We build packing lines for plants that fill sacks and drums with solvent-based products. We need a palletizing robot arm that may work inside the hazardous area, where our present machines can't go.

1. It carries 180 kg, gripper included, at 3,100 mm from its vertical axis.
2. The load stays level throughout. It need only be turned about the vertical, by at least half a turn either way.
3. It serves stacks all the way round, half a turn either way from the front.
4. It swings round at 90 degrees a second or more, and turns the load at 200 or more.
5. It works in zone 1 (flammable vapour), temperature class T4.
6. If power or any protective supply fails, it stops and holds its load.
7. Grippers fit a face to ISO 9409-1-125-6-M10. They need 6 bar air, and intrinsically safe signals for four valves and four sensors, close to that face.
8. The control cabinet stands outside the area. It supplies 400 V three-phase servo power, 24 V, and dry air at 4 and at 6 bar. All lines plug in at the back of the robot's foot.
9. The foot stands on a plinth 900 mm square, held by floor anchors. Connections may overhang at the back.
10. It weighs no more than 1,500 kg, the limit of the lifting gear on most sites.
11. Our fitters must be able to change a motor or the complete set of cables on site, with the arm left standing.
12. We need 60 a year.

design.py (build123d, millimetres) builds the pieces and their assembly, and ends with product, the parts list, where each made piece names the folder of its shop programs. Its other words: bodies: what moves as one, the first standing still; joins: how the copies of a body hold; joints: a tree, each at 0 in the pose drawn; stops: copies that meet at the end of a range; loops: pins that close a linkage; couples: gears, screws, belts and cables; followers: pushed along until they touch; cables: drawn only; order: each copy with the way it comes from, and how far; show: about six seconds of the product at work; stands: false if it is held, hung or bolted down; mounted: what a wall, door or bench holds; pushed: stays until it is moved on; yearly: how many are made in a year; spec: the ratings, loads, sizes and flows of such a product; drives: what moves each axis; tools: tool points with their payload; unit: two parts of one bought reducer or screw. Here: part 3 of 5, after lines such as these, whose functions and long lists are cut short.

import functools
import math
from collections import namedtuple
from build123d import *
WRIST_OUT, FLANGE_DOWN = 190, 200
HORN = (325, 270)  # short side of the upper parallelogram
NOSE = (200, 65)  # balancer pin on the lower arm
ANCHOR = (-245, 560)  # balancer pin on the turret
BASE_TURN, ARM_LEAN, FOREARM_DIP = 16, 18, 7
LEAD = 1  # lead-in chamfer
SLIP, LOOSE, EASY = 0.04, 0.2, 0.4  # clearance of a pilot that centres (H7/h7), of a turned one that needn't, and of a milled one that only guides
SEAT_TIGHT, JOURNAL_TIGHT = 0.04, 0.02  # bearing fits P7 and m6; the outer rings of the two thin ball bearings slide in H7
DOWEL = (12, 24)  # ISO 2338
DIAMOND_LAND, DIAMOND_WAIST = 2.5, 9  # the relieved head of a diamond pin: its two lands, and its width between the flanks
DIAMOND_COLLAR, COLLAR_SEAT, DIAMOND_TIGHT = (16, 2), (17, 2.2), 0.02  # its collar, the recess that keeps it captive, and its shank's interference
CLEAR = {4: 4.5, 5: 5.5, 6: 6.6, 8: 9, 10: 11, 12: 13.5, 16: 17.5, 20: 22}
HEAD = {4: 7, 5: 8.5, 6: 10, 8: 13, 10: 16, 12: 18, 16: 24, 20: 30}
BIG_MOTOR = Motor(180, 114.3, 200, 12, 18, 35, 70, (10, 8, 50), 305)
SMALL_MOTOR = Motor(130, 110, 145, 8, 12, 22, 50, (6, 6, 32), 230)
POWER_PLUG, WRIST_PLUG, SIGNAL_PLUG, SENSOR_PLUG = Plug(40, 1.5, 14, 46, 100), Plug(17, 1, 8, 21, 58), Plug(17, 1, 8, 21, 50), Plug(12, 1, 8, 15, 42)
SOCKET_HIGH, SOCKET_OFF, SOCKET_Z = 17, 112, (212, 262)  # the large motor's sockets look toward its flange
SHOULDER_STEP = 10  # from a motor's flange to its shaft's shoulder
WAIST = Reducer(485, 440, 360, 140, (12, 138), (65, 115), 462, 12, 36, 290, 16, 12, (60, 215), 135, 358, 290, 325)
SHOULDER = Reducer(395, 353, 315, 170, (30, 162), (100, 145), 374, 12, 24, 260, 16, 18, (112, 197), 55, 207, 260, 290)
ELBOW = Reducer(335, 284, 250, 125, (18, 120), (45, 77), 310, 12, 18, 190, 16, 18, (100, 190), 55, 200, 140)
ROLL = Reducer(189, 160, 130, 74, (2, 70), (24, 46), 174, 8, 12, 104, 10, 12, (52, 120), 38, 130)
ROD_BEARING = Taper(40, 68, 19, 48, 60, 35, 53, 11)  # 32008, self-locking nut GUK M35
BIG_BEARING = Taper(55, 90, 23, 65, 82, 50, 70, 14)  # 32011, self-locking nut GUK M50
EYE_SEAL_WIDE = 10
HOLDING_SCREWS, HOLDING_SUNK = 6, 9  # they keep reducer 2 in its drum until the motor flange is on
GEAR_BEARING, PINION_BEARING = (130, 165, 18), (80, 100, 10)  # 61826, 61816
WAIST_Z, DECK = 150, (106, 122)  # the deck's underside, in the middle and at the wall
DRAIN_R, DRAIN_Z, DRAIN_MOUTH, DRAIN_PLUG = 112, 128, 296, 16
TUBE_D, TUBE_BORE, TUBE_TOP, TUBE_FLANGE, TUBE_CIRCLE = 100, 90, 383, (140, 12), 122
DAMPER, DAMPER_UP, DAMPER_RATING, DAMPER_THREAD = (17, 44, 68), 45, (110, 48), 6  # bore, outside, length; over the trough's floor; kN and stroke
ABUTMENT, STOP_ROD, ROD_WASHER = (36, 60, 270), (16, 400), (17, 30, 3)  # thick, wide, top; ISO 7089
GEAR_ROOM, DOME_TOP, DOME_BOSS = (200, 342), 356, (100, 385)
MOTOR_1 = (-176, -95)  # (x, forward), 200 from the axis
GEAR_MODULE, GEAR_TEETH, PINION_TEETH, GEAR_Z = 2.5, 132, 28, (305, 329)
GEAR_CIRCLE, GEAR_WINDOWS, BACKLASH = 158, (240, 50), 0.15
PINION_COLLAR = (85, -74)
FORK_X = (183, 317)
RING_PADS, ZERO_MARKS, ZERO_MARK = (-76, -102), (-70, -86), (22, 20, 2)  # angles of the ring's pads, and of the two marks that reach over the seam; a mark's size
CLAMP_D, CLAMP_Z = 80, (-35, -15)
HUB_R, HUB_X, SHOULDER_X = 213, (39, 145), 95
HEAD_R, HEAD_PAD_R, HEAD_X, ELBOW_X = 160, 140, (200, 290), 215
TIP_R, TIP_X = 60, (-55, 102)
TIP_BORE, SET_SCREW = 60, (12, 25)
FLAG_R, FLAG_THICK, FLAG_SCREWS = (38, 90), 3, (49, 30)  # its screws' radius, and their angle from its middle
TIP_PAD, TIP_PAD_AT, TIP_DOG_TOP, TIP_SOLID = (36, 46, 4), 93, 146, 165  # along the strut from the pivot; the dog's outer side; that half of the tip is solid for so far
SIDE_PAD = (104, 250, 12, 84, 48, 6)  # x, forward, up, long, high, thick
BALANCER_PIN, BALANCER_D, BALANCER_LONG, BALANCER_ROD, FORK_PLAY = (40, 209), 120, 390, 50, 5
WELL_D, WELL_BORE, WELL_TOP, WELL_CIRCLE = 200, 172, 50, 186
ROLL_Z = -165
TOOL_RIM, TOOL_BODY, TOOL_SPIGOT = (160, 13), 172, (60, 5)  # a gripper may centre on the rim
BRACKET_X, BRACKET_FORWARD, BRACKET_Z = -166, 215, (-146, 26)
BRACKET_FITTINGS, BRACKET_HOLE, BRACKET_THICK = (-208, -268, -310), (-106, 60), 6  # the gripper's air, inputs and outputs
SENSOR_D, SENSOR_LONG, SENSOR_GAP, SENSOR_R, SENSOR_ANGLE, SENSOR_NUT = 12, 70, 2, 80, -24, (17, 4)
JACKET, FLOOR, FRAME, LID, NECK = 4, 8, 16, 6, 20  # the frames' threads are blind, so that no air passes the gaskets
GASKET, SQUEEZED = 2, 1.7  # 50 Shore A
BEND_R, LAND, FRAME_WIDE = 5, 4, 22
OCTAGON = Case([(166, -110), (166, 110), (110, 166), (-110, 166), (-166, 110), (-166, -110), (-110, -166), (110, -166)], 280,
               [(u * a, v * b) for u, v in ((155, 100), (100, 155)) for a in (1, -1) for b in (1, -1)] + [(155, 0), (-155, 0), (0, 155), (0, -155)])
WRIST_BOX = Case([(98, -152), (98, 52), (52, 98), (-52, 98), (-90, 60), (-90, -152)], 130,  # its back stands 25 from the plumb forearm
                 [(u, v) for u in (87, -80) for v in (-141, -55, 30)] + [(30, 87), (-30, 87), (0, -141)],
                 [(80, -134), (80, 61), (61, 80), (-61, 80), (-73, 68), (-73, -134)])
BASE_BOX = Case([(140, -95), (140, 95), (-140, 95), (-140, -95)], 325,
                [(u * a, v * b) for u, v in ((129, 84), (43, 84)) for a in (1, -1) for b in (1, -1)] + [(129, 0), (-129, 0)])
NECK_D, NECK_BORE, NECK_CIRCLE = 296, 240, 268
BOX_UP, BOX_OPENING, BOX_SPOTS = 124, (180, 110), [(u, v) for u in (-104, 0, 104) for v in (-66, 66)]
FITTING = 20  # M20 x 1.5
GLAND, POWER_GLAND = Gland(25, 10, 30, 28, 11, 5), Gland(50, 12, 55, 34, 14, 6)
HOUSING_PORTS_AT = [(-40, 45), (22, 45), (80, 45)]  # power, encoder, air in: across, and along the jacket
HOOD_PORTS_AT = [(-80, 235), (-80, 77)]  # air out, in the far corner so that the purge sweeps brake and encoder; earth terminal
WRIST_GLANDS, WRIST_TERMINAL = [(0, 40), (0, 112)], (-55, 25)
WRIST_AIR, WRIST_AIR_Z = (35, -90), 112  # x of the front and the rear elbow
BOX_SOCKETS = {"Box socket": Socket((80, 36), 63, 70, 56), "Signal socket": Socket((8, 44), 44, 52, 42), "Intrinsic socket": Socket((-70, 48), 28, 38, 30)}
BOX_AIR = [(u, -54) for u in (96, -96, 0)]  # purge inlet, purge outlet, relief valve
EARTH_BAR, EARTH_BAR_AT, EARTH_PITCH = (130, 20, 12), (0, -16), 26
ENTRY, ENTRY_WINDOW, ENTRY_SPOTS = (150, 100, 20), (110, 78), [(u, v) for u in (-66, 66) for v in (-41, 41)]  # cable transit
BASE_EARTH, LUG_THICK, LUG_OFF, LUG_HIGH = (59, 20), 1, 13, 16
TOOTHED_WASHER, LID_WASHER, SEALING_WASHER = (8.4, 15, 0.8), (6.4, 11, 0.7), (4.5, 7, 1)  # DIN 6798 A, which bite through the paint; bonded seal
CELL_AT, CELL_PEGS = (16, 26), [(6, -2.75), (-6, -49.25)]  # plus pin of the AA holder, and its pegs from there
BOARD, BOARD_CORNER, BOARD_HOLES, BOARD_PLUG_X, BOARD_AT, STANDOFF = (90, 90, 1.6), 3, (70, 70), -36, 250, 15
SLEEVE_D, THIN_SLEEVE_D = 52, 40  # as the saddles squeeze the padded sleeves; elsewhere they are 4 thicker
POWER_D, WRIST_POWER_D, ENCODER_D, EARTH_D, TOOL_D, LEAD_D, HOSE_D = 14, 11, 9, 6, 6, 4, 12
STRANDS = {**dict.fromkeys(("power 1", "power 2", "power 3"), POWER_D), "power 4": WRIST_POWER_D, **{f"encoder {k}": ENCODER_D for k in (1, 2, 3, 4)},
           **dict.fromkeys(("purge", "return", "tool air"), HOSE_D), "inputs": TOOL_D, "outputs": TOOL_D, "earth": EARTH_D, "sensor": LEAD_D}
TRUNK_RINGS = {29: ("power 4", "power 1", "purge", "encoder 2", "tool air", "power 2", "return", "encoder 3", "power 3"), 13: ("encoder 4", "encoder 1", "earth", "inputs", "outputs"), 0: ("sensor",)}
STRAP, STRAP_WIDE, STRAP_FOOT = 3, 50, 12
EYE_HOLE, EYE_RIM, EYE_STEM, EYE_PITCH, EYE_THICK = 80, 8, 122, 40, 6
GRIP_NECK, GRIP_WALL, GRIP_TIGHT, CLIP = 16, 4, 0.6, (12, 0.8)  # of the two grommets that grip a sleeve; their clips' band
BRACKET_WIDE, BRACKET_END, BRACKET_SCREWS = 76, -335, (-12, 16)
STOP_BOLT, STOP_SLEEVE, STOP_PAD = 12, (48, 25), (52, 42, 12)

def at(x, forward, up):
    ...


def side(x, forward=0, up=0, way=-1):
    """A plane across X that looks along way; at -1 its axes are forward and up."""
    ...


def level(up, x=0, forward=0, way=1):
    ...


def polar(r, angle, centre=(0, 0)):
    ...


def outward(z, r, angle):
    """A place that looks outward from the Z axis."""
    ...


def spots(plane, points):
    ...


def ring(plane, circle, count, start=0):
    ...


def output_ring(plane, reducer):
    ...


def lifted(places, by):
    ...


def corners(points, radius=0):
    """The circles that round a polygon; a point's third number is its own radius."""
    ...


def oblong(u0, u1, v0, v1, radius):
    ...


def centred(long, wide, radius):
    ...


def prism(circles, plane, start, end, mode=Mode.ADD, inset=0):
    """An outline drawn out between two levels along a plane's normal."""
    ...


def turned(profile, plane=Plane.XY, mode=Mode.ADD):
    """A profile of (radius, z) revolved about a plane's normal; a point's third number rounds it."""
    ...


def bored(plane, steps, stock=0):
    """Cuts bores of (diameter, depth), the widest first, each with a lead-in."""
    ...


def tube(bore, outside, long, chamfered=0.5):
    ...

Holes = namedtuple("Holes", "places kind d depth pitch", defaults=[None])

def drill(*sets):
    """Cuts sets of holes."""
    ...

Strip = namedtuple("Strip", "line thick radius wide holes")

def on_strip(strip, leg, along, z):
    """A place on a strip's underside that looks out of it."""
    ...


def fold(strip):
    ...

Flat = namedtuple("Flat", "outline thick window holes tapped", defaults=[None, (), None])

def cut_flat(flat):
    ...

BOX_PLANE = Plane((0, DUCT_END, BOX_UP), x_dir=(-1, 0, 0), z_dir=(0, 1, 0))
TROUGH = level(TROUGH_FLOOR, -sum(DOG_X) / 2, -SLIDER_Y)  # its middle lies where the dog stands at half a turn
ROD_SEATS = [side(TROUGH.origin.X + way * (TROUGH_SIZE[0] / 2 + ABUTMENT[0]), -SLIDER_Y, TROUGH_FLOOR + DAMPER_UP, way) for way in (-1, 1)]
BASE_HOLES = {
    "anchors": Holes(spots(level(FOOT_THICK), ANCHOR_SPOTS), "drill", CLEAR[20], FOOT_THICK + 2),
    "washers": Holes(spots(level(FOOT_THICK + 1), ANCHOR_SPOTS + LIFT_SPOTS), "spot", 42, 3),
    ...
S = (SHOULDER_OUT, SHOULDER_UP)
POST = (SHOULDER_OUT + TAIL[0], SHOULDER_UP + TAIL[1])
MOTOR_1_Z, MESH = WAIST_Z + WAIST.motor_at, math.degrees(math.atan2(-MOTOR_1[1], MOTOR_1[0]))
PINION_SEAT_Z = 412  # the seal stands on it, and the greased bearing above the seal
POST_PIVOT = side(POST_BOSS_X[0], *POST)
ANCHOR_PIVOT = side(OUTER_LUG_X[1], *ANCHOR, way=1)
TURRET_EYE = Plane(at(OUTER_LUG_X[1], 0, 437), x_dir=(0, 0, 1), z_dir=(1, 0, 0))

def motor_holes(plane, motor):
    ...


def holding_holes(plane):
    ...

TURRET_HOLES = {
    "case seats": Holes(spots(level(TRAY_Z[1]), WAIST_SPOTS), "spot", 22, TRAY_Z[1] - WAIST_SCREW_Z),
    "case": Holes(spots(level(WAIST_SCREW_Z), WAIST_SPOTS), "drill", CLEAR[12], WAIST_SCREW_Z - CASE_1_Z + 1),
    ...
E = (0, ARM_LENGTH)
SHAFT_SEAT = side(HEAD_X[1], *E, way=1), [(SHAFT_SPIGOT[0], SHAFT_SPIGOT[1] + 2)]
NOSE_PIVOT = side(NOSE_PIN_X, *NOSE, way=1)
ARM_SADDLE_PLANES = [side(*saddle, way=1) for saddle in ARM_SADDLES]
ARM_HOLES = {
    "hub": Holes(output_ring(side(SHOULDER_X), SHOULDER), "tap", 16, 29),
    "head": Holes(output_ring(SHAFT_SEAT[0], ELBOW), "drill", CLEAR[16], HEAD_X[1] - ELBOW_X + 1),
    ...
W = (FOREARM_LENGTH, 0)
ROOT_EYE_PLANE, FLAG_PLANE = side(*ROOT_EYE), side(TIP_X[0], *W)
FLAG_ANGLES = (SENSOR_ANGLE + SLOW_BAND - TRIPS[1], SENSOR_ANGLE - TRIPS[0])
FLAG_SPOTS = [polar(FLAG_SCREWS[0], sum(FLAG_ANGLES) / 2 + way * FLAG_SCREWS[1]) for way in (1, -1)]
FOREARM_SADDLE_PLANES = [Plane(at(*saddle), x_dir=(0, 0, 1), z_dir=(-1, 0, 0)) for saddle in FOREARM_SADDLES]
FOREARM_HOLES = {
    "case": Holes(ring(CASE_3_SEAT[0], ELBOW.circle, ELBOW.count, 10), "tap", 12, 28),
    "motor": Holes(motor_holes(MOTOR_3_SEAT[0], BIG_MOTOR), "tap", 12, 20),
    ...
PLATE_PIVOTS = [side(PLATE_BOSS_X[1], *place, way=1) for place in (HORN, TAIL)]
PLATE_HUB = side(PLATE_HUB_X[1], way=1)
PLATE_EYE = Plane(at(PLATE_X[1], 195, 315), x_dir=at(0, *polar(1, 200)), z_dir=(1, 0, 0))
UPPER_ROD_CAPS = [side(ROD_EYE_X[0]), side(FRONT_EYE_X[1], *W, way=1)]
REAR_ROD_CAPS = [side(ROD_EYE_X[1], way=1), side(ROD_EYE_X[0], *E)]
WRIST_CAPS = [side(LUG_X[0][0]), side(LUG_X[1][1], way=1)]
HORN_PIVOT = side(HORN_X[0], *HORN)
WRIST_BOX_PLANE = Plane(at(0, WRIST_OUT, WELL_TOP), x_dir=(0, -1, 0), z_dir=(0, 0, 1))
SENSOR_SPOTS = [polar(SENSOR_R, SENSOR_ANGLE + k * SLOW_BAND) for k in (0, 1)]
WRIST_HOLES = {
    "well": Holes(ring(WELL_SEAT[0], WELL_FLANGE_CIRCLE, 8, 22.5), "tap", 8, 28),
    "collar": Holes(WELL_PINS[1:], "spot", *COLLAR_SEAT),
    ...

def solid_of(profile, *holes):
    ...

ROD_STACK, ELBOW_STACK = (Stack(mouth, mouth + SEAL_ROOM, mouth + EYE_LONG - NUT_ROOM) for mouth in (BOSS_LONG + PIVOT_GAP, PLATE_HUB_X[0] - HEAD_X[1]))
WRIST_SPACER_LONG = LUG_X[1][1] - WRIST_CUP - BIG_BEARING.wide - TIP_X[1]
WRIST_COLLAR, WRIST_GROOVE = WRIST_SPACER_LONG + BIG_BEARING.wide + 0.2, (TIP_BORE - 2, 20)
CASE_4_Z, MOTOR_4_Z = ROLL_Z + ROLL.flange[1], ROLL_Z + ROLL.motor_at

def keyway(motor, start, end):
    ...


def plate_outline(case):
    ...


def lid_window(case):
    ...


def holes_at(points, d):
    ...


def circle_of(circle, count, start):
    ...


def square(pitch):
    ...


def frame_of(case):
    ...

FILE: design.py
def gasket_of(case):
    return Flat(plate_outline(case), GASKET, lid_window(case), holes_at(case.spots, CLEAR[6]))


def lid_of(case):
    return Flat(plate_outline(case), LID, None, holes_at(case.spots, CLEAR[6]))


def jacket(case, line, holes=()):
    return Strip(line, JACKET, BEND_R, case.long, holes)


def between(a, b, share=0.5):
    return tuple(u + (v - u) * share for u, v in zip(a, b))


NECK_SPOTS, WELL_SPOTS = circle_of(NECK_CIRCLE, 8, 22.5), circle_of(WELL_CIRCLE, 4, 45)
SOCKET_SPOTS = [(socket_.at[0] + u, socket_.at[1] + v) for socket_ in BOX_SOCKETS.values() for u, v in square(socket_.holes)]
EARTH_SPOTS = [(EARTH_BAR_AT[0] + way * 2 * EARTH_PITCH, EARTH_BAR_AT[1]) for way in (1, -1)]
BOARD_SPOTS = [(a * BOARD_HOLES[0] / 2, b * BOARD_HOLES[1] / 2) for a in (1, -1) for b in (1, -1)]
FITTING_HOLE, GLAND_HOLE, POWER_GLAND_HOLE = (thread + 0.5 for thread in (FITTING, GLAND.thread, POWER_GLAND.thread))


def sector(radii, angles, r):
    """A stretch of a ring, with rounded corners."""
    inner, outer = ([(*polar(middle, angle + way * math.degrees(math.asin(r / middle))), r) for angle, way in zip(angles, (1, -1))] for middle in (radii[0] + r + 0.3, radii[1] - r + 0.3))
    return [inner[0], outer[0], (0, 0, radii[1]), outer[1], inner[1], (0, 0, -radii[0])]

FLATS = {
    "Neck": Flat([(0, 0, NECK_D / 2)], NECK, [(0, 0, NECK_BORE / 2)], tapped=Holes(spots(level(NECK), NECK_SPOTS), "drill", CLEAR[8], NECK + 1)),
    "Neck gasket": Flat([(0, 0, NECK_D / 2)], GASKET, [(0, 0, NECK_BORE / 2)], holes_at(NECK_SPOTS, CLEAR[8])),
    "Housing floor": Flat(plate_outline(OCTAGON), FLOOR, [(0, 0, NECK_BORE / 2)], holes_at(NECK_SPOTS, CLEAR[8])),
    "Housing frame": frame_of(OCTAGON), "Housing gasket": gasket_of(OCTAGON), "Housing lid": lid_of(OCTAGON),
    "Well gasket": Flat([(0, 0, WELL_D / 2 - 1)], GASKET, [(0, 0, WELL_BORE / 2)], holes_at(WELL_SPOTS, CLEAR[6])),
    "Wrist box floor": Flat(plate_outline(WRIST_BOX), FLOOR, [(0, 0, WELL_BORE / 2 - 2)], holes_at(WELL_SPOTS, CLEAR[6])),
    "Wrist box frame": frame_of(WRIST_BOX), "Wrist box gasket": gasket_of(WRIST_BOX), "Wrist box lid": lid_of(WRIST_BOX),
    "Duct gasket": Flat(plate_outline(BASE_BOX), GASKET, centred(*BOX_OPENING, 15), holes_at(BOX_SPOTS, CLEAR[8])),
    "Tube gasket": Flat([(0, 0, TUBE_FLANGE[0] / 2 - 1)], GASKET, [(0, 0, TUBE_BORE / 2)], holes_at(circle_of(TUBE_CIRCLE, 4, 45), CLEAR[6])),
    "Base box floor": Flat(plate_outline(BASE_BOX), FLOOR, centred(*ENTRY_WINDOW, 15), holes_at(BOX_SPOTS, CLEAR[8]), Holes(spots(level(FLOOR), ENTRY_SPOTS), "tap", 6, FLOOR + 3)),
    "Base box frame": frame_of(BASE_BOX), "Base box gasket": gasket_of(BASE_BOX),
    "Connector plate": Flat(plate_outline(BASE_BOX), LID, None,
                            holes_at(BASE_BOX.spots, CLEAR[6]) + [(*socket_.at, socket_.shell + 0.6) for socket_ in BOX_SOCKETS.values()]
                            + holes_at(SOCKET_SPOTS, CLEAR[4]) + holes_at(BOX_AIR, FITTING_HOLE), Holes(spots(level(LID), EARTH_SPOTS), "tap", 8, LID + 3)),
    "Tip flag": Flat(sector(FLAG_R, FLAG_ANGLES, 2), FLAG_THICK, None, holes_at(FLAG_SPOTS, CLEAR[4])),
    "Zero mark": Flat(centred(ZERO_MARK[1], ZERO_MARK[0], 1), ZERO_MARK[2]),
    "Tip pad": Flat(centred(*TIP_PAD[:2], 4), TIP_PAD[2]),
    "Cable eye": Flat([(0, 0, EYE_HOLE / 2 + EYE_RIM), (-EYE_PITCH / 2, -EYE_STEM, 14), (EYE_PITCH / 2, -EYE_STEM, 14)], EYE_THICK, [(0, 0, EYE_HOLE / 2)],
                      holes_at([(way * EYE_PITCH / 2, -EYE_STEM) for way in (1, -1)], CLEAR[8])),
    "Side pad": Flat(centred(*SIDE_PAD[3:5], 6), SIDE_PAD[5]),
    "Stop pad": Flat(centred(*STOP_PAD[:2], 4), STOP_PAD[2]),
    "Stop sleeve": Flat([(0, 0, STOP_SLEEVE[0] / 2)], STOP_SLEEVE[1], [(0, 0, HEAD[STOP_BOLT] / 2 - 0.2)]),  # stretched over the bolt's head
}


def saddle(sleeve):
    inner, high, foot = sleeve / 2 + 1, sleeve, sleeve / 2 + STRAP + 19 + STRAP_FOOT
    return Strip([(-foot, 0), (-inner, 0), (-inner, high), (inner, high), (inner, 0), (foot, 0)], STRAP, STRAP, STRAP_WIDE,
                 [(0, STRAP_FOOT, STRAP_WIDE / 2, CLEAR[8]), (4, foot - inner - STRAP_FOOT, STRAP_WIDE / 2, CLEAR[8])])


OCT, BOX4, BOX0 = OCTAGON.corners, WRIST_BOX.corners, BASE_BOX.corners
OCT_SEAMS = between(OCT[7], OCT[0]), between(OCT[5], OCT[6])
BOX4_SEAMS = [(u, v + 32) for u, v in (BOX4[0], BOX4[5])]
STRIPS = {
    "Housing hood": jacket(OCTAGON, [OCT_SEAMS[0], *OCT[:6], OCT_SEAMS[1]], [(3, OCT[2][0] - u, z, d) for (u, z), d in zip(HOOD_PORTS_AT, (FITTING_HOLE, CLEAR[8]))]),
    "Housing gland wall": jacket(OCTAGON, [OCT_SEAMS[1], *OCT[6:], OCT_SEAMS[0]],
                                 [(1, OCT[7][0] + u, z, d) for (u, z), d in zip(HOUSING_PORTS_AT, (POWER_GLAND_HOLE, GLAND_HOLE, FITTING_HOLE))]),
    "Wrist box hood": jacket(WRIST_BOX, [BOX4_SEAMS[0], *BOX4[1:5], BOX4_SEAMS[1]],
                             [(0, WRIST_AIR[0] - 10 - BOX4_SEAMS[0][1], WRIST_AIR_Z, FITTING_HOLE), (4, BOX4[4][1] - WRIST_AIR[1], WRIST_AIR_Z, FITTING_HOLE)]),
    "Wrist box gland wall": jacket(WRIST_BOX, [BOX4_SEAMS[1], BOX4[5], BOX4[0], BOX4_SEAMS[0]],
                                   [(1, u - BOX4[5][0], z, d) for (u, z), d in zip([*WRIST_GLANDS, WRIST_TERMINAL], (GLAND_HOLE, GLAND_HOLE, CLEAR[8]))]),
    "Base box half": jacket(BASE_BOX, [between(BOX0[3], BOX0[0]), BOX0[0], BOX0[1], between(BOX0[1], BOX0[2])], [(1, BOX0[1][1] + v, BOARD_AT + u, CLEAR[4]) for u, v in BOARD_SPOTS]),
    "Arm saddle": saddle(SLEEVE_D), "Forearm saddle": saddle(THIN_SLEEVE_D),
    "Wrist bracket": Strip([(BRACKET_X, BRACKET_Z[0]), (BRACKET_X, BRACKET_Z[1]), (BRACKET_END, BRACKET_Z[1])], BRACKET_THICK, BRACKET_THICK, BRACKET_WIDE,
                           [(0, BRACKET_HOLE[0] - BRACKET_Z[0], BRACKET_WIDE / 2, BRACKET_HOLE[1]),
                            *((0, BRACKET_SCREWS[0] - BRACKET_Z[0], BRACKET_WIDE / 2 + way * BRACKET_SCREWS[1], CLEAR[8]) for way in (1, -1)),
                            *((1, BRACKET_X - x, BRACKET_WIDE / 2, FITTING_HOLE) for x in BRACKET_FITTINGS)]),
}


def make_neck():
    return cut_flat(FLATS["Neck"])


def make_neck_gasket():
    return cut_flat(FLATS["Neck gasket"])


def make_housing_floor():
    return cut_flat(FLATS["Housing floor"])


def make_housing_frame():
    return cut_flat(FLATS["Housing frame"])


def make_housing_gasket():
    return cut_flat(FLATS["Housing gasket"])


def make_housing_lid():
    return cut_flat(FLATS["Housing lid"])


def make_well_gasket():
    return cut_flat(FLATS["Well gasket"])


def make_wrist_box_floor():
    return cut_flat(FLATS["Wrist box floor"])


def make_wrist_box_frame():
    return cut_flat(FLATS["Wrist box frame"])


def make_wrist_box_gasket():
    return cut_flat(FLATS["Wrist box gasket"])


def make_wrist_box_lid():
    return cut_flat(FLATS["Wrist box lid"])


def make_duct_gasket():
    return cut_flat(FLATS["Duct gasket"])


def make_base_box_floor():
    return cut_flat(FLATS["Base box floor"])


def make_base_box_frame():
    return cut_flat(FLATS["Base box frame"])


def make_base_box_gasket():
    return cut_flat(FLATS["Base box gasket"])


def make_connector_plate():
    return cut_flat(FLATS["Connector plate"])


def make_cable_eye():
    return cut_flat(FLATS["Cable eye"])


def make_side_pad():
    return cut_flat(FLATS["Side pad"])


def make_tube_gasket():
    return cut_flat(FLATS["Tube gasket"])


def make_stop_pad():
    return cut_flat(FLATS["Stop pad"])


def make_tip_pad():
    return cut_flat(FLATS["Tip pad"])


def make_zero_mark():
    return cut_flat(FLATS["Zero mark"])


def make_tip_flag():
    return cut_flat(FLATS["Tip flag"])


def make_stop_sleeve():
    return cut_flat(FLATS["Stop sleeve"])


def make_housing_hood():
    return fold(STRIPS["Housing hood"])


def make_housing_gland_wall():
    return fold(STRIPS["Housing gland wall"])


def make_wrist_box_hood():
    return fold(STRIPS["Wrist box hood"])


def make_wrist_box_gland_wall():
    return fold(STRIPS["Wrist box gland wall"])


def make_base_box_half():
    return fold(STRIPS["Base box half"])


def make_arm_saddle():
    return fold(STRIPS["Arm saddle"])


def make_forearm_saddle():
    return fold(STRIPS["Forearm saddle"])


def make_wrist_bracket():
    return fold(STRIPS["Wrist bracket"])


def make_battery_board():
    pegs = [(CELL_AT[0] + u, CELL_AT[1] + v) for u, v in CELL_PEGS]
    return cut_flat(Flat(centred(*BOARD[:2], BOARD_CORNER), BOARD[2], None, holes_at(BOARD_SPOTS, 4.3) + holes_at(pegs, 2.65)))


# ================================================================ bought pieces
def hexagon(af):
    return corners([polar(af / math.sqrt(3), 60 * k) for k in range(6)])


@functools.cache
def make_screw(d, long):
    """ISO 4762."""
    r, head = d / 2, HEAD[d] / 2
    with BuildPart() as screw:
        turned([(0, -long), (r - 0.6, -long), (r, 0.6 - long), (r, 0), (head, 0), (head, 0.9 * d), (0.9 * head, d), (0, d)])
        prism(hexagon({4: 3, 5: 4, 6: 5, 8: 6, 10: 8, 12: 10, 16: 14, 20: 17}[d]), Plane.XY, 0.45 * d, d, Mode.SUBTRACT)
    return screw.part


def make_nut(d, af, high):
    with BuildPart() as nut:
        prism(hexagon(af), Plane.XY, 0, high)
        turned([(d / 2, 0), (af / 2, 0), (0.6 * af, af / 16), (0.6 * af, high - af / 16), (af / 2, high), (d / 2, high)], mode=Mode.INTERSECT)
    return nut.part


def make_locknut(bearing):
    with BuildPart() as nut:
        turned([(bearing.thread / 2, 0), (bearing.nut / 2 - 3, 0), (bearing.nut / 2, 2), (bearing.nut / 2, bearing.nut_wide), (bearing.thread / 2, bearing.nut_wide)])
        with PolarLocations(bearing.nut / 2, 4):
            Box(5, 6, 3 * bearing.nut_wide, mode=Mode.SUBTRACT)
    return nut.part


def raceway(bearing, z):
    """Radius of the cup's raceway; z runs from the cone's back to the cup's back."""
    return bearing.outside / 2 - 2 - 0.18 * z


def make_cone(bearing):
    """Inner ring with its rollers."""
    top = bearing.wide
    return solid_of([(bearing.bore / 2, 0), (raceway(bearing, 3) - 0.03, 0), (raceway(bearing, 3) - 0.03, 3), (raceway(bearing, top) - 0.03, top), (bearing.bore / 2, top)])


def make_cup(bearing):
    return solid_of([(raceway(bearing, 3), 3), (bearing.outside / 2, 3), (bearing.outside / 2, bearing.wide), (raceway(bearing, bearing.wide), bearing.wide)])


def make_inner_ring(bore, outside, wide):
    middle = (bore + outside) / 4
    return solid_of([(bore / 2, 0), (middle - 2, 0), (middle - 2, 0.3 * wide), (middle + 2.5, 0.3 * wide), (middle + 2.5, 0.7 * wide), (middle - 2, 0.7 * wide), (middle - 2, wide), (bore / 2, wide)])


def make_outer_ring(bore, outside, wide):
    middle = (bore + outside) / 4
    return solid_of([(outside / 2, 0), (outside / 2, wide), (middle + 1, wide), (middle + 1, 0.7 * wide + 0.03), (middle + 2.53, 0.7 * wide + 0.03), (middle + 2.53, 0.3 * wide - 0.03), (middle + 1, 0.3 * wide - 0.03), (middle + 1, 0)])


@functools.cache
def make_lip_seal(shaft, outside, wide):
    """The open side, which faces the grease, is up."""
    a, b = shaft / 2, outside / 2
    return solid_of([(b, 0), (b, wide), (b - 2, wide), (b - 2, 2), (a + 2.5, 2), (a + 2.5, wide - 1), (a - 0.2, wide - 2), (a + 0.8, wide - 4), (a + 0.8, 0)])


ORING_CORD, GROOVE = 3, (2.4, 4.2)


def groove_z(reducer):
    return reducer.flange[1] + 9


def oring_bore(reducer):
    return round(reducer.pilot - 2 * GROOVE[0], 1)


def make_oring(bore):
    with BuildPart() as oring:
        Torus((bore + ORING_CORD) / 2, ORING_CORD / 2)
    return oring.part


def case_holes(reducer, z, way=1):
    return ring(level(z, way=way), reducer.circle, reducer.count, 180 / reducer.count)


def carrier_holes(reducer, z, way=1):
    return output_ring(level(z, way=way), reducer)


def main_bearings(reducer, play=0):
    """The carrier's outline where it runs in the case."""
    (low, high), r = reducer.case, reducer.output / 2 - SLIP / 2 + play
    low, high = low + (high - low) / 5, high - (high - low) / 5
    return [(r, low - play), (r + 7, low - play), (r + 7, high + play), (r, high + play)]


def make_reducer_case(reducer, tapped=False):
    """Pin ring with the outer races of the main bearings."""
    (low, high), (under, over), pilot, z = reducer.case, reducer.flange, (reducer.pilot - SLIP) / 2, groove_z(reducer)
    inside, floor = main_bearings(reducer, 0.05), oring_bore(reducer) / 2
    holes = [Holes(case_holes(reducer, over), "spot", reducer.bolt if tapped else CLEAR[reducer.bolt], over - under + 1)]
    if reducer is SHOULDER:
        holes += [Holes(holding_holes(level(over)), "spot", HEAD[8] + 1, HOLDING_SUNK), Holes(holding_holes(level(over)), "spot", CLEAR[8], over - under + 1)]
    return solid_of([(inside[0][0], low), (pilot - LEAD, low), (pilot, low + LEAD), (pilot, under), (reducer.outside / 2, under), (reducer.outside / 2, over), (pilot, over),
                     (pilot, z - GROOVE[1] / 2), (floor, z - GROOVE[1] / 2), (floor, z + GROOVE[1] / 2), (pilot, z + GROOVE[1] / 2), (pilot, high - LEAD), (pilot - LEAD, high),
                     (inside[0][0], high), *inside[::-1]], *holes)


def carrier_grip(reducer):
    """Where the heads of a carrier's through screws seat."""
    return reducer.thick - {WAIST: 26, SHOULDER: 34}[reducer]


def make_reducer_carrier(reducer):
    """Output carrier with its cranks and cycloid discs."""
    r, hub = (reducer.output - SLIP) / 2, reducer.hub_d / 2 + 0.05
    centre = {WAIST: [(TUBE_D / 2 + 2, reducer.hub[0] - 0.05), (TUBE_D / 2 + 2, 10), (DRAIN_R + 10, 10), (DRAIN_R + 10, 0)], SHOULDER: [(20, reducer.hub[0] - 0.05), (20, 0)],
              ROLL: [(0, reducer.hub[0] - 0.05), (0, TOOL_SPIGOT[1] + 1), (TOOL_SPIGOT[0] / 2, TOOL_SPIGOT[1] + 1), (TOOL_SPIGOT[0] / 2, 0)]}.get(reducer, [(0, reducer.hub[0] - 0.05), (0, 0)])
    if reducer.face_ring:  # grease stands on its through screws, so an O-ring lies round them
        inner = reducer.face_ring / 2 + ORING_CORD - GROOVE[1]  # it bears on the groove's outer wall
        centre += [(inner, 0), (inner, GROOVE[0]), (inner + GROOVE[1], GROOVE[0]), (inner + GROOVE[1], 0)]
        holes = [Holes(carrier_holes(reducer, reducer.thick), "spot", 26, reducer.thick - carrier_grip(reducer)), Holes(carrier_holes(reducer, reducer.thick), "spot", CLEAR[16], reducer.thick + 1)]
    else:
        holes = [Holes(carrier_holes(reducer, 0, -1), "spot", reducer.out_bolt, 2.2 * reducer.out_bolt)]
    if reducer.dowel_circle:
        holes.append(Holes(ring(level(0, way=-1), reducer.dowel_circle, 1), "ream", DOWEL[0] + 0.02, DOWEL[1] / 2 + 2))
    return solid_of([(r - LEAD, 0), (r, LEAD), *main_bearings(reducer), (r, reducer.thick), (hub, reducer.thick), (hub, reducer.hub[0] - 0.05), *centre], *holes)


def draw_screw_seat(reducer, motor):
    """Where the head of the screw lies that draws an input gear onto its motor's shaft."""
    return level(reducer.motor_at - motor.reach - 12, way=-1).location


def make_input_gear(reducer, motor):
    low, high = reducer.hub
    seat = draw_screw_seat(reducer, motor)
    with BuildPart() as gear:
        turned([(0, low), (reducer.hub_d / 2, low), (reducer.hub_d / 2, high - 2), (reducer.hub_d / 2 - 1, high), (0, high)])
        bored(level(high), [(motor.shaft, motor.reach - 7)])
        keyway(motor, high - motor.reach + 7, high)
        drill(Holes([level(low, way=-1).location], "spot", HEAD[motor.bolt] + 2, seat.position.Z - low), Holes([seat], "spot", CLEAR[motor.bolt], 10))
    return gear.part


SUN_FLANGE = (GEAR_Z[0] - WAIST_Z - 12, GEAR_Z[0] - WAIST_Z)


def make_sun():
    """The hollow input gear of reducer 1."""
    r, shoulder, bore = WAIST.hub_d / 2, GEAR_ROOM[1] - WAIST_Z, TUBE_D / 2 + 4
    top, seat = shoulder + GEAR_BEARING[2] - 1, (GEAR_BEARING[0] + JOURNAL_TIGHT) / 2
    return solid_of([(bore, WAIST.hub[0]), (r, WAIST.hub[0]), (r, SUN_FLANGE[0]), (90, SUN_FLANGE[0]), (90, SUN_FLANGE[1]), (r - SLIP / 2, SUN_FLANGE[1]), (r - SLIP / 2, shoulder),
                     (seat, shoulder), (seat, top - LEAD), (seat - LEAD, top), (bore, top)],
                    Holes(ring(level(SUN_FLANGE[1]), GEAR_CIRCLE, 6, 30), "spot", 8, 13))


def motor_stations(motor):
    """Along a motor: the ends of its winding, of its frame, and of its brake."""
    return [round(share * motor.length) for share in (0.16, 0.62, 0.7, 0.84)]


def socket_planes(motor):
    """The faces of the power and the encoder socket, in line with their glands."""
    if motor is BIG_MOTOR:
        return [level(z, u, SOCKET_OFF, way=-1) for (u, _), z in zip(HOUSING_PORTS_AT, SOCKET_Z)]
    return [Plane((0, 2 - motor.frame / 2 - SOCKET_HIGH, WELL_TOP - MOTOR_4_Z + SQUEEZED + FLOOR + z), x_dir=(1, 0, 0), z_dir=(0, -1, 0)) for _, z in WRIST_GLANDS]


def socket(plane, plug, root):
    """A threaded socket on a stalk that reaches in to the radius root."""
    x, y, z = plane.origin
    r, stalk = plug.thread / 2, min(plug.thread / 2 - 0.5, 13)
    long = plug.grip + (2 * stalk + 5 if plane.z_dir.Z else 2)
    turned([(0, 0), (r, 0), (r, -plug.grip), (r + 1, -plug.grip), (r + 1, -long), (0, -long)], plane)
    prism([(x, z - (plug.grip + stalk + 2) * plane.z_dir.Z, stalk)], Plane.XZ, root, -y + (plug.grip + 1) * plane.z_dir.Y)


def make_motor_frame(motor):
    first, last, end, _ = motor_stations(motor)
    half, journal_r, room = motor.frame / 2, motor.shaft / 2 + 5.03, 0.42 * motor.frame
    with BuildPart() as frame:
        prism(oblong(-half, half, -half, half, 0), Plane.XY, 0, motor.flange)
        prism([(0, 0, (motor.circle + HEAD[motor.bolt]) / 2 + 4)], Plane.XY, 0, motor.flange, Mode.INTERSECT)
        prism(corners([polar((half - 2) / math.cos(math.pi / 8), 22.5 + 45 * k) for k in range(8)], 6), Plane.XY, motor.flange, end)
        turned([(0, 0), (0, -4), ((motor.spigot - SLIP) / 2 - 0.5, -4), ((motor.spigot - SLIP) / 2, -3.5), ((motor.spigot - SLIP) / 2, 0)])
        if motor is SMALL_MOTOR:
            socket(socket_planes(motor)[0], WRIST_PLUG, half - 4)
        turned([(0, -5), (journal_r, -5), (journal_r, first - 12), (room, first - 12), (room, last + 12), (journal_r, last + 12), (journal_r, end + 1), (0, end + 1)], mode=Mode.SUBTRACT)
        drill(Holes(motor_holes(level(motor.flange), motor), "spot", CLEAR[motor.bolt], motor.flange + 1))
    return frame.part


def make_motor_stator(motor):
    first, last, _, _ = motor_stations(motor)
    return solid_of([(r, first - 8 + z) for r, z in tube(0.54 * motor.frame + 1.2, 0.84 * motor.frame, last - first + 16, 4)])


def key_plane(motor):
    """The floor of the shaft's keyseat."""
    return Plane((motor.shaft / 2 - 0.6 * motor.key[1], 0, 4 + motor.key[2] / 2 - motor.reach), x_dir=(0, 0, 1), z_dir=(1, 0, 0))


def key_outline(motor):
    wide, _, long = motor.key
    return [(way * (long - wide) / 2, 0, wide / 2) for way in (-1, 1)]


def make_motor_rotor(motor):
    first, last, _, brake = motor_stations(motor)
    r, core = (motor.shaft - SLIP / 2) / 2, 0.27 * motor.frame
    with BuildPart() as rotor:
        turned([(0, -motor.reach), (r - LEAD, -motor.reach), (r, LEAD - motor.reach), (r, -SHOULDER_STEP), (motor.shaft / 2 + 5, -SHOULDER_STEP), (motor.shaft / 2 + 5, first - 11.95), (core, first - 11.95), (core, last + 11.95),
                (motor.shaft / 2 + 5, last + 11.95), (motor.shaft / 2 + 5, brake - 2), (5, brake - 2), (5, brake + 14), (0, brake + 14)])
        prism(key_outline(motor), key_plane(motor), 0, motor.key[1], Mode.SUBTRACT)
        drill(Holes([level(-motor.reach, way=-1).location], "spot", motor.bolt, 2.4 * motor.bolt))
    return rotor.part


def make_motor_brake(motor):
    _, _, end, brake = motor_stations(motor)
    with BuildPart() as housing:
        turned([(r, end + z) for r, z in tube(motor.shaft + 10.2, 0.86 * motor.frame, brake - end, 1)])
        if motor is BIG_MOTOR:
            socket(socket_planes(motor)[0], POWER_PLUG, motor.frame / 4)
    return housing.part


def make_motor_encoder(motor):
    brake, r = motor_stations(motor)[3], 0.3 * motor.frame
    with BuildPart() as encoder:
        turned([(5.1, brake), (r, brake), (r, motor.length - 3), (r - 3, motor.length), (0, motor.length), (0, brake + 15), (5.1, brake + 15)])
        socket(socket_planes(motor)[1], SIGNAL_PLUG, r / 2)
    return encoder.part


def make_key(motor):
    with BuildPart() as key:
        prism(key_outline(motor), Plane.XY, 0, motor.key[1])
    return key.part


def plug_end(plug):
    """How far a plug stands off its socket's face."""
    return plug.long - plug.grip


def make_plug(plug):
    r, outside, end = plug.thread / 2, plug.outside / 2, plug_end(plug)
    return solid_of([(r, -plug.grip), (outside, -plug.grip), (outside, 0.2 * end), (0.9 * outside, 0.25 * end), (0.9 * outside, 0.9 * end), (0.7 * outside, end), (0, end), (0, 0), (r, 0)])


def make_gland(size):
    with BuildPart() as gland:
        prism([(0, 0, size.thread / 2)], Plane.XY, -size.long, 0)
        prism(hexagon(size.flats), Plane.XY, 0, 7)
        turned([(0, 7), (0.45 * size.flats, 7), (0.45 * size.flats, size.high - 3), (0.45 * size.flats - 3, size.high), (0, size.high)])
        prism(hexagon(size.flats - 2), Plane.XY, 12, size.high - 6)
        prism([(0, 0, size.bore / 2)], Plane.XY, -size.long, size.high, Mode.SUBTRACT)
    return gland.part


def make_gland_nut(size):
    return make_nut(size.thread, size.flats, size.nut)


FITTING_LONG, ORIFICE, VALVE_HIGH, TOOL_SOCKET_HIGH = 16, 1.4, 44, 30


def fitting(bore, body):
    turned([(bore / 2, -FITTING_LONG), (FITTING / 2, -FITTING_LONG), (FITTING / 2, 0), (bore / 2, 0)])
    prism(hexagon(27), Plane.XY, 0, 8)
    turned([(0, 8), *body])


def make_relief_valve():
    with BuildPart() as valve:
        fitting(14, [(13, 8), (13, VALVE_HIGH - 2), (11, VALVE_HIGH), (0, VALVE_HIGH)])
        drill(Holes([outward(VALVE_HIGH - 12, 13, angle) for angle in range(0, 360, 60)], "spot", 7, 4))
    return valve.part


def make_tool_socket():
    with BuildPart() as receptacle:
        fitting(TOOL_D, [(10, 8), (10, 16), (11.5, 16), (11.5, TOOL_SOCKET_HIGH), (8, TOOL_SOCKET_HIGH), (8, 18), (0, 18)])
    return receptacle.part


def make_sensor():
    """z runs back from the face that senses."""
    r, long = SENSOR_D / 2, SENSOR_LONG + SENSOR_PLUG.grip + 1
    return solid_of([(0, 0), (r - 0.5, 0), (r, 0.5), (r, long), (0, long)])


UNION_HIGH, ELBOW_HIGH, ELBOW_OUT = 26, 22, 34


def make_air_union(orifice=None):
    with BuildPart() as union:
        fitting(HOSE_D, [(10, 8), (10, UNION_HIGH - 3), (8.5, UNION_HIGH - 3), (8.5, UNION_HIGH), (0, UNION_HIGH)])
        prism([(0, 0, HOSE_D / 2)], Plane.XY, -1, UNION_HIGH, Mode.SUBTRACT)
        if orifice:
            turned([(orifice / 2, 2), (HOSE_D / 2, 2), (HOSE_D / 2, 5), (orifice / 2, 5)])
    return union.part


def make_air_elbow():
    outlet = Plane((0, 0, ELBOW_HIGH), x_dir=(0, 0, 1), z_dir=(0, -1, 0))
    with BuildPart() as elbow:
        fitting(HOSE_D, [(10.5, 8), (10.5, ELBOW_HIGH + 7), (7, ELBOW_HIGH + 11), (0, ELBOW_HIGH + 11)])
        prism([(0, 0, 9)], outlet, 0, ELBOW_OUT)
        prism(hexagon(20), outlet, ELBOW_OUT - 14, ELBOW_OUT - 2)
        prism([(0, 0, HOSE_D / 2)], Plane.XY, -1, ELBOW_HIGH + 7, Mode.SUBTRACT)
        prism([(0, 0, HOSE_D / 2 + 0.1)], outlet, 0, ELBOW_OUT, Mode.SUBTRACT)
    return elbow.part


def make_screw_plug(d, long):
    """DIN 906."""
    with BuildPart() as plug:
        turned([(0, -long), (d / 2 - 0.6, -long), (d / 2, 0.6 - long), (d / 2, 0), (0, 0)])
        prism(hexagon(d / 2), Plane.XY, -long / 2, 0, Mode.SUBTRACT)
    return plug.part


def make_dowel():
    r, long = DOWEL[0] / 2, DOWEL[1]
    return solid_of([(0, 0), (r - 0.6, 0), (r, 2), (r, long - 2), (r - 0.6, long), (0, long)])


def make_diamond_pin():
    """Its round shank is pressed in up to the collar. Its head, g6, bears on two lands along X, and leaves the distance to the round dowel free."""
    r, seat, long = DOWEL[0] / 2, DOWEL[1] / 2, DOWEL[1]
    shank, collar, land, head = r + DIAMOND_TIGHT / 2, DIAMOND_COLLAR[0] / 2, r - SLIP / 4, seat + DIAMOND_COLLAR[1]
    with BuildPart() as pin:
        turned([(0, 0), (r - 0.6, 0), (shank, 2), (shank, seat), (collar, seat), (collar, head), (land, head), (land, long - 2), (r - 0.6, long), (0, long)])
        for way in (1, -1):
            relief = [(-r, DIAMOND_LAND / 2), (0, DIAMOND_WAIST / 2), (r, DIAMOND_LAND / 2), (r, r), (-r, r)]
            prism(corners([(way * u, way * v) for u, v in relief]), Plane.XY, head, long, Mode.SUBTRACT)
    return pin.part


def make_set_screw():
    """ISO 4026."""
    return make_screw_plug(*SET_SCREW)


def make_washer(bore, outside, thick):
    return cut_flat(Flat([(0, 0, outside / 2)], thick, [(0, 0, bore / 2)]))


def make_grommet(hole, wall):
    r = hole / 2
    return solid_of([(r - 3, -2, 1.5), (r + 2, -2), (r + 2, 0), (r, 0), (r, wall), (r + 2, wall), (r + 2, wall + 2), (r - 3, wall + 2, 1.5)])


def make_grip(hole, wall, sleeve):
    """A slit grommet with a neck, which a clip draws tight on a sleeve."""
    r, bore, neck, end = (hole + GRIP_TIGHT) / 2, (sleeve - GRIP_TIGHT) / 2, sleeve / 2 + GRIP_WALL, wall + 3 + GRIP_NECK
    return solid_of([(bore, -3, 2), (r + 4, -3), (r + 4, 0), (r, 0), (r, wall), (r + 4, wall), (r + 4, wall + 3), (neck, wall + 3), (neck, end), (bore, end, 2)])


def make_clip(sleeve):
    """DIN 3017."""
    (wide, thick), r = CLIP, sleeve / 2 + GRIP_WALL
    worm = Plane((r + 6, 0, wide / 2), x_dir=(1, 0, 0), z_dir=(0, 1, 0))
    with BuildPart() as clip:
        prism([(0, 0, r + thick)], Plane.XY, 0, wide)
        prism(oblong(r - 2, r + 6, -9, 9, 0), Plane.XY, 0, wide)
        prism([(0, 0, wide / 2 - 0.5)], worm, -9.5, 9.5)
        prism(hexagon(7), worm, 9.5, 15)
        prism([(0, 0, r)], Plane.XY, 0, wide, Mode.SUBTRACT)
    return clip.part


def make_damper():
    """A steel tube that is beaded to fold evenly. The disc at its free end slides on the rod, and the one at the abutment is screwed onto it."""
    (bore, outside, long), thread = DAMPER, STOP_ROD[0] / 2
    r, beads = outside / 2, [(outside / 2 - 1.5 * (k % 2), 6 + (long - 12) * k / 8) for k in range(9)]
    return solid_of([(bore / 2, 0), (r, 0), *beads, (r, long), (thread, long), (thread, long - DAMPER_THREAD), (r - 5, long - DAMPER_THREAD), (r - 5, 4), (bore / 2, 4)])


def make_stop_rod():
    r, long = STOP_ROD[0] / 2, STOP_ROD[1]
    return solid_of([(0, -long), (r - LEAD, -long), (r, LEAD - long), (r, -LEAD), (r - LEAD, 0), (0, 0)])


def make_earth_lug():
    with BuildPart() as lug:
        prism([(0, 0, 7.5), (LUG_OFF, 0, 4.5)], Plane.XY, 0, LUG_THICK)
        prism([(LUG_OFF, 0, 4)], Plane.XY, LUG_THICK, LUG_HIGH)
        drill(Holes([level(LUG_THICK).location], "spot", 8.4, 2), Holes([level(LUG_HIGH, LUG_OFF).location], "spot", EARTH_D, 10))
    return lug.part


EARTH_TAPS = spots(level(EARTH_BAR[2]), [(k * EARTH_PITCH, 0) for k in (1, 0, -1)])
EARTH_FIXINGS = spots(level(EARTH_BAR[2]), [(u - EARTH_BAR_AT[0], 0) for u, _ in EARTH_SPOTS])


def make_earth_bar():
    with BuildPart() as bar:
        prism(centred(*EARTH_BAR[:2], 2), Plane.XY, 0, EARTH_BAR[2])
        drill(Holes(EARTH_TAPS, "spot", 8, EARTH_BAR[2] + 1), Holes(EARTH_FIXINGS, "spot", CLEAR[8], EARTH_BAR[2] + 1))
    return bar.part


def spot_in(rings, strand):
    return next(polar(r, 360 * names.index(strand) / len(names)) for r, names in rings.items() if strand in names)


def trunk_holes(hand=1, strands=STRANDS):
    return [(hand * u, v, STRANDS[strand]) for strand in strands for u, v in [spot_in(TRUNK_RINGS, strand)]]


BOX_STRANDS = [strand for strand in STRANDS if strand != "tool air"]


def make_cable_entry():
    """Its split inserts close air-tight on each strand, and take the waist's twist off the sockets."""
    return cut_flat(Flat(centred(*ENTRY[:2], 8), ENTRY[2], None, [*trunk_holes(-1, BOX_STRANDS), (BASE_EARTH[0] - LUG_OFF, BASE_EARTH[1], EARTH_D), *holes_at(ENTRY_SPOTS, CLEAR[6])]))


def make_harness_clamp():
    """It ends the waist's twist at the turret, before the glands."""
    return cut_flat(Flat([(0, 0, CLAMP_D / 2 + 0.3)], CLAMP_Z[1] - CLAMP_Z[0], None, trunk_holes()))


SOCKET_OUT, SOCKET_IN, SOCKET_FLANGE = 32, 24, 6


def socket_screws(socket_):
    return spots(Plane.XY, square(socket_.holes))


def make_box_socket(socket_):
    """Its flange lies behind the plate, so that it comes off with the harness."""
    r = socket_.shell / 2
    with BuildPart() as receptacle:
        prism(centred(socket_.flange, socket_.flange, 4), Plane.XY, -SOCKET_FLANGE, 0)
        turned([(0, -SOCKET_IN), (r - 2, -SOCKET_IN), (r - 2, -1), (r, -1), (r, SOCKET_OUT - LEAD), (r - LEAD, SOCKET_OUT), (r - 4, SOCKET_OUT), (r - 4, 12), (0, 12)])
        prism(oblong(-1.5, 1.5, r - 6, r - 3, 0), Plane.XY, 12, SOCKET_OUT - 2)  # key
        drill(Holes(socket_screws(socket_), "spot", 4, SOCKET_FLANGE + 1))
    return receptacle.part


def make_standoff():
    return make_nut(4, 7, STANDOFF)


MONITOR, MONITOR_PORT_HIGH = (90, 46), 12
MONITOR_PORTS = [(22, HOSE_D), (-2, HOSE_D), (-26, LEAD_D)]  # air in, air out, signal: along the edge that looks at the box's floor
MONITOR_EDGE = [side(-MONITOR[0] / 2, along, MONITOR[1] / 2) for along, _ in MONITOR_PORTS]


def make_purge_monitor():
    half = MONITOR[0] / 2
    with BuildPart() as monitor:
        prism(oblong(-half, half, -half, half, 6), Plane.XY, 0, MONITOR[1])
        drill(Holes(spots(level(0, way=-1), BOARD_SPOTS), "spot", 4, 10))
        for plane, (_, d) in zip(MONITOR_EDGE, MONITOR_PORTS):
            turned(tube(d, d + 8, MONITOR_PORT_HIGH + 1), plane.offset(-1))
    return monitor.part


EYE_HALF = (FORK_X[1] - FORK_X[0]) / 2 - FORK_PLAY


def balancer_eye(z):
    plane = Plane((0, 0, z), x_dir=(0, 1, 0), z_dir=(1, 0, 0))
    half = EYE_HALF
    turned([(0, -half), (28, -half), (28, -32), (38, -30), (38, 30), (28, 32), (28, half), (0, half)], plane)
    prism([(0, 0, BALANCER_PIN[0] / 2 + 0.01)], plane, -half, half, Mode.SUBTRACT)


PISTON, CHAMBER = (80, 500, 30), (92, 312)  # the piston's diameter, distance from the rod's eye and length; the ends of its chamber


def make_balancer_cylinder():
    r, rod, bore = BALANCER_D / 2, BALANCER_ROD / 2 + 0.03, PISTON[0] / 2 + 0.03
    with BuildPart() as cylinder:
        turned([(0, 24), (28, 24), (28, 52), (r, 58, 6), (r, BALANCER_LONG, 8), (rod, BALANCER_LONG), (rod, CHAMBER[1]), (bore, CHAMBER[1]), (bore, CHAMBER[0]), (0, CHAMBER[0])])
        balancer_eye(0)
    return cylinder.part

def make_balancer_rod():
    r, (d, back, long) = BALANCER_ROD / 2, PISTON
    with BuildPart() as rod:
        turned([(0, -back), (d / 2, -back), (d / 2, long - back), (r, long - back), (r, -24), (0, -24)])
        balancer_eye(0)
    return rod.part


# ================================================================ where things stand
FLIP = Rot(180, 0, 0)
BASE = Rot(0, 0, BASE_TURN)
ARM = Pos(at(0, *S)) * Rot(-ARM_LEAN, 0, 0)
PLATE = Pos((ARM * Pos(at(0, *E))).position)
FOREARM = PLATE * Rot(FOREARM_DIP, 0, 0)
WRIST = Pos((FOREARM * Pos(at(0, *W))).position)
REAR_ROD = Pos(at(0, *POST)) * Rot(-ARM_LEAN, 0, 0)
UPPER_ROD = PLATE * Pos(at(0, *HORN)) * Rot(FOREARM_DIP, 0, 0)
ROLL_AXIS = WRIST * level(0, 0, WRIST_OUT).location
TOOL = ROLL_AXIS * Pos(0, 0, -FLANGE_DOWN)


def up(place, by):
    return place * Pos(0, 0, by)


def on(frame, places, by=0):
    return [frame * place for place in lifted(places, by)]


def each(frames, places, by=0):
    return [place for frame in frames for place in on(frame, places, by)]


# reducers, motors and housings
CASE_1, CARRIER_1 = Pos(0, 0, WAIST_Z), up(BASE, WAIST_Z)
CASE_2, CARRIER_2 = side(SHOULDER_X, *S).location, ARM * side(SHOULDER_X).location
CASE_3, CARRIER_3 = FOREARM * side(ELBOW_X).location, ARM * side(ELBOW_X, *E).location
CASE_4 = up(ROLL_AXIS, ROLL_Z)
ADAPTER = up(CASE_2, SHOULDER.flange[1])
MOTORS = [level(MOTOR_1_Z, *MOTOR_1).location * Rot(0, 0, 90), up(CASE_2, SHOULDER.motor_at), up(CASE_3, ELBOW.motor_at) * Rot(0, 0, 180)]
MOTOR_4 = up(WRIST * WRIST_BOX_PLANE.location, MOTOR_4_Z - WELL_TOP)
SUN = CASE_1 * Rot(0, 0, MESH)
GEAR = up(SUN, SUN_FLANGE[1])
ROTORS = [level(MOTOR_1_Z, *MOTOR_1).location * Rot(0, 0, MESH + 180 + 180 / PINION_TEETH), *MOTORS[1:]]
TUBE = up(CARRIER_1, -TUBE_FLANGE[1])
GASKET_Z = (SQUEEZED - GASKET) / 2


def stack(seat, case, under=0):
    """The places of a housing's floor, jacket, frame, gasket and lid over the face that it is screwed to."""
    floor = SQUEEZED + under
    frame = floor + FLOOR + case.long
    return [up(seat, z) for z in (floor, floor + FLOOR, frame, frame + FRAME + GASKET_Z, frame + FRAME + SQUEEZED)]


FLOORS, JACKETS, FRAMES, GASKETS, LIDS = zip(*(stack(motor, OCTAGON, NECK) for motor in MOTORS))
WELL_SEAL, DUCT = WRIST * WRIST_BOX_PLANE.location, BASE * BOX_PLANE.location
FLOOR_4, JACKET_4, FRAME_4, GASKET_4, LID_4 = stack(WELL_SEAL, WRIST_BOX)
FLOOR_0, JACKET_0, FRAME_0, GASKET_0, LID_0 = stack(DUCT, BASE_BOX)


def strip_holes(name):
    return [on_strip(STRIPS[name], *hole[:3]) for hole in STRIPS[name].holes]


BRACKET = WRIST * Plane.XZ.offset(BRACKET_FORWARD - BRACKET_WIDE / 2).location
HOUSING_PORTS = [on(place, strip_holes("Housing gland wall")) for place in JACKETS]
HOOD_PORTS = [on(place, strip_holes("Housing hood")) for place in JACKETS]
BRACKET_PORTS = on(BRACKET, strip_holes("Wrist bracket")[3:])
BOX_PORTS = on(LID_0, spots(level(LID), BOX_AIR))
*WRIST_PORTS, WRIST_BOX_EARTH = on(JACKET_4, strip_holes("Wrist box gland wall"))
TOOL_AIR_PORT = BASE * BASE_HOLES["tool air"].places[0]
TOOL_AIR_ELBOW = TOOL_AIR_PORT * Rot(0, 0, 90)  # its inlet looks to the back
AIR_ELBOWS = [place * Rot(0, 0, turn) for place, turn in zip([*(ports[0] for ports in HOOD_PORTS), *on(JACKET_4, strip_holes("Wrist box hood")), BRACKET_PORTS[0]], (-90, -45, -45, 180, 0, 150))]
HOUSING_EARTHS = [*(ports[1] for ports in HOOD_PORTS), WRIST_BOX_EARTH]


def through(wall, places):
    return [(place, wall) for place in places]


# Bulkhead fittings: the nut that each takes, and its copies' places and walls.
FITTINGS = {
    "Power gland": ("Power gland nut", through(JACKET, [ports[0] for ports in HOUSING_PORTS])),
    "Gland": ("Gland nut", through(JACKET, [*(ports[1] for ports in HOUSING_PORTS), *WRIST_PORTS])),
    "Air union": ("Union nut", through(JACKET, [ports[2] for ports in HOUSING_PORTS]) + through(LID, BOX_PORTS[1:2])),
    "Air elbow": ("Union nut", through(JACKET, AIR_ELBOWS[:5]) + through(BRACKET_THICK, AIR_ELBOWS[5:])),
    "Air restrictor": ("Union nut", through(LID, BOX_PORTS[:1])),
    "Relief valve": ("Union nut", through(LID, BOX_PORTS[2:])),
    "Tool socket": ("Union nut", through(BRACKET_THICK, BRACKET_PORTS[1:])),
}


def ports_of(name):
    return [place for place, _ in FITTINGS[name][1]]


def held_by(nut):
    """The fittings that take this nut: copy, place and wall."""
    return [(f"{name}-{k}", *seat) for name, (its, seats) in FITTINGS.items() if its == nut for k, seat in enumerate(seats, 1)]


def nut_places(nut):
    return [up(place, -wall) * FLIP for _, place, wall in held_by(nut)]


POWER_PLUGS, ENCODER_PLUGS = ([motor * socket_planes(size)[k].location for motor, size in zip([*MOTORS, MOTOR_4], [BIG_MOTOR] * 3 + [SMALL_MOTOR])] for k in (0, 1))
BOX_HALVES = [JACKET_0, JACKET_0 * Rot(0, 0, 180)]
BOX_WALLS = [half * on_strip(STRIPS["Base box half"], 1, BOX0[1][1], BOARD_AT) * FLIP for half in BOX_HALVES]  # looking inward
WALL_HOLES = each(BOX_HALVES, strip_holes("Base box half"))
BOARD_PLACE, MONITOR_PLACE = up(BOX_WALLS[0], JACKET + STANDOFF), up(BOX_WALLS[1], JACKET)
BOX_SOCKET_PLACES = {name: LID_0 * Pos(socket_.at) for name, socket_ in BOX_SOCKETS.items()}
# Each earth lug has a screw of its own, on a bare face and under a toothed washer: three on the bar, then base, turret twice, lower arm, and the castings under the four housings.
# On a housing's painted wall the toothed washer lies under the lug.
EARTH = LID_0 * Pos(EARTH_BAR_AT) * FLIP
BOND_STUDS = [*on(EARTH, EARTH_TAPS), *on(BASE, BASE_HOLES["earth"].places), *TURRET_HOLES["earth"].places, *on(ARM, ARM_HOLES["earth"].places),
              *TURRET_HOLES["bonds"].places, *on(FOREARM, FOREARM_HOLES["earth"].places), *on(WRIST, WRIST_HOLES["earth"].places)]
LUGS = [stud * Rot(0, 0, turn) for stud, turn in zip([*BOND_STUDS, *lifted(HOUSING_EARTHS, TOOTHED_WASHER[2])], (90, 90, 90, 180, 0, 0, 0, 0, 180, -90, 90, 180, 180, 180, 0))]
BOND_LUGS, TERMINAL_LUGS = LUGS[:len(BOND_STUDS)], LUGS[len(BOND_STUDS):]
EARTH_STUDS = on(LID_0, spots(level(LID), EARTH_SPOTS))
TOOTHED_WASHERS = lifted(BOND_LUGS, LUG_THICK) + EARTH_STUDS + HOUSING_EARTHS
EARTH_NUTS = lifted(EARTH_STUDS, TOOTHED_WASHER[2]) + [up(place, -JACKET) * FLIP for place in HOUSING_EARTHS]
# The lids' screws are set dry on toothed washers, and so bond each lid to its frame.
LID_SPOTS = {"Lid screw": each(LIDS, spots(level(LID), OCTAGON.spots)), "Wrist lid screw": on(LID_4, spots(level(LID), WRIST_BOX.spots)), "Connector plate screw": on(LID_0, spots(level(LID), BASE_BOX.spots))}
LID_WASHERS = [place for places in LID_SPOTS.values() for place in places]
FLAG = FOREARM * FLAG_PLANE.location
SENSORS = on(WRIST, spots(side(TIP_X[0] - FLAG_THICK - SENSOR_GAP), SENSOR_SPOTS))
SENSOR_SOCKETS = lifted(SENSORS, SENSOR_LONG + SENSOR_PLUG.grip + 1)
SLIDER_PLACE, STOP_ROD_SEATS = BASE * TROUGH.location, on(BASE, [plane.location for plane in ROD_SEATS])
LINER_PLACE = Pos(0, 0, DOME_BOSS[1]) * Rot(0, 0, MESH)
PINION_SEAL, PINION_RACE = level(PINION_SEAT_Z + PINION_BEARING[2], *MOTOR_1, way=-1).location, level(MOTOR_1_Z + PINION_COLLAR[1] - PINION_BEARING[2], *MOTOR_1).location
SHAFT_SET_SCREW = up(FOREARM * FOREARM_HOLES["set screw"].places[0], WRIST_GROOVE[0] / 2 + SET_SCREW[1] - TIP_R)
ENTRY_PLACE = up(FLOOR_0, FLOOR)

# pivots: the rods' four, in the order turret, tail, plate, horn; then the elbow plate's and the wrist's two
ROD_PINS = [POST_PIVOT.location, *on(PLATE, [plane.location for plane in PLATE_PIVOTS[::-1]]), WRIST * HORN_PIVOT.location]
ROD_PIVOTS = [pin * FLIP for pin in ROD_PINS]
ROD_CAPS = [*on(REAR_ROD, [plane.location for plane in REAR_ROD_CAPS]), *on(UPPER_ROD, [plane.location for plane in UPPER_ROD_CAPS])]
ELBOW_PIVOT = ARM * SHAFT_SEAT[0].location
WRIST_PIVOTS = [FOREARM * side(x, *W, way=way).location for x, way in zip(TIP_X, (-1, 1))]
BIG_CAPS = [PLATE * PLATE_HUB.location, *on(WRIST, [plane.location for plane in WRIST_CAPS])]


def bearing_pair(pivot, stack_):
    return [up(pivot, stack_.shoulder), up(pivot, stack_.nut) * FLIP]


ROD_BEARINGS = [place for pivot in ROD_PIVOTS for place in bearing_pair(pivot, ROD_STACK)]
BIG_BEARINGS = [*bearing_pair(ELBOW_PIVOT, ELBOW_STACK), *lifted(WRIST_PIVOTS, WRIST_SPACER_LONG)]
ROD_SEAL, ELBOW_SEAL = ((bearing.land, bearing.outside, EYE_SEAL_WIDE) for bearing in (ROD_BEARING, BIG_BEARING))
TUBE_SEAL = (TUBE_D, TUBE_D + 20, 12)

# gas balancer, from the turret's lugs to the lower arm's nose
FORK_MIDDLE = sum(FORK_X) / 2
ANCHOR_AT, NOSE_AT = at(FORK_MIDDLE, *ANCHOR), (ARM * Pos(at(FORK_MIDDLE, *NOSE))).position
BALANCER = Plane(ANCHOR_AT, x_dir=(1, 0, 0), z_dir=NOSE_AT - ANCHOR_AT).location
BALANCER_SPAN = (NOSE_AT - ANCHOR_AT).length
BALANCER_SHIMS = [up(BALANCER, z) * side(way * EYE_HALF, way=way).location for z in (0, BALANCER_SPAN) for way in (1, -1)]
BALANCER_PINS = [ANCHOR_PIVOT.location, ARM * NOSE_PIVOT.location]

SADDLE = Rot(90, 0, 0) * Pos(0, 0, -STRAP_WIDE / 2)
ARM_SADDLE_PLACES = on(ARM, [plane.location for plane in ARM_SADDLE_PLANES])
FOREARM_SADDLE_PLACES = on(FOREARM, [plane.location for plane in FOREARM_SADDLE_PLANES])
CABLE_EYES = [TURRET_EYE.location, PLATE * PLATE_EYE.location, FOREARM * ROOT_EYE_PLANE.location]
BRACKET_EYE = BRACKET * strip_holes("Wrist bracket")[0] * FLIP
ROOT_GRIP = up(CABLE_EYES[2], EYE_THICK) * FLIP  # its neck looks toward the loop
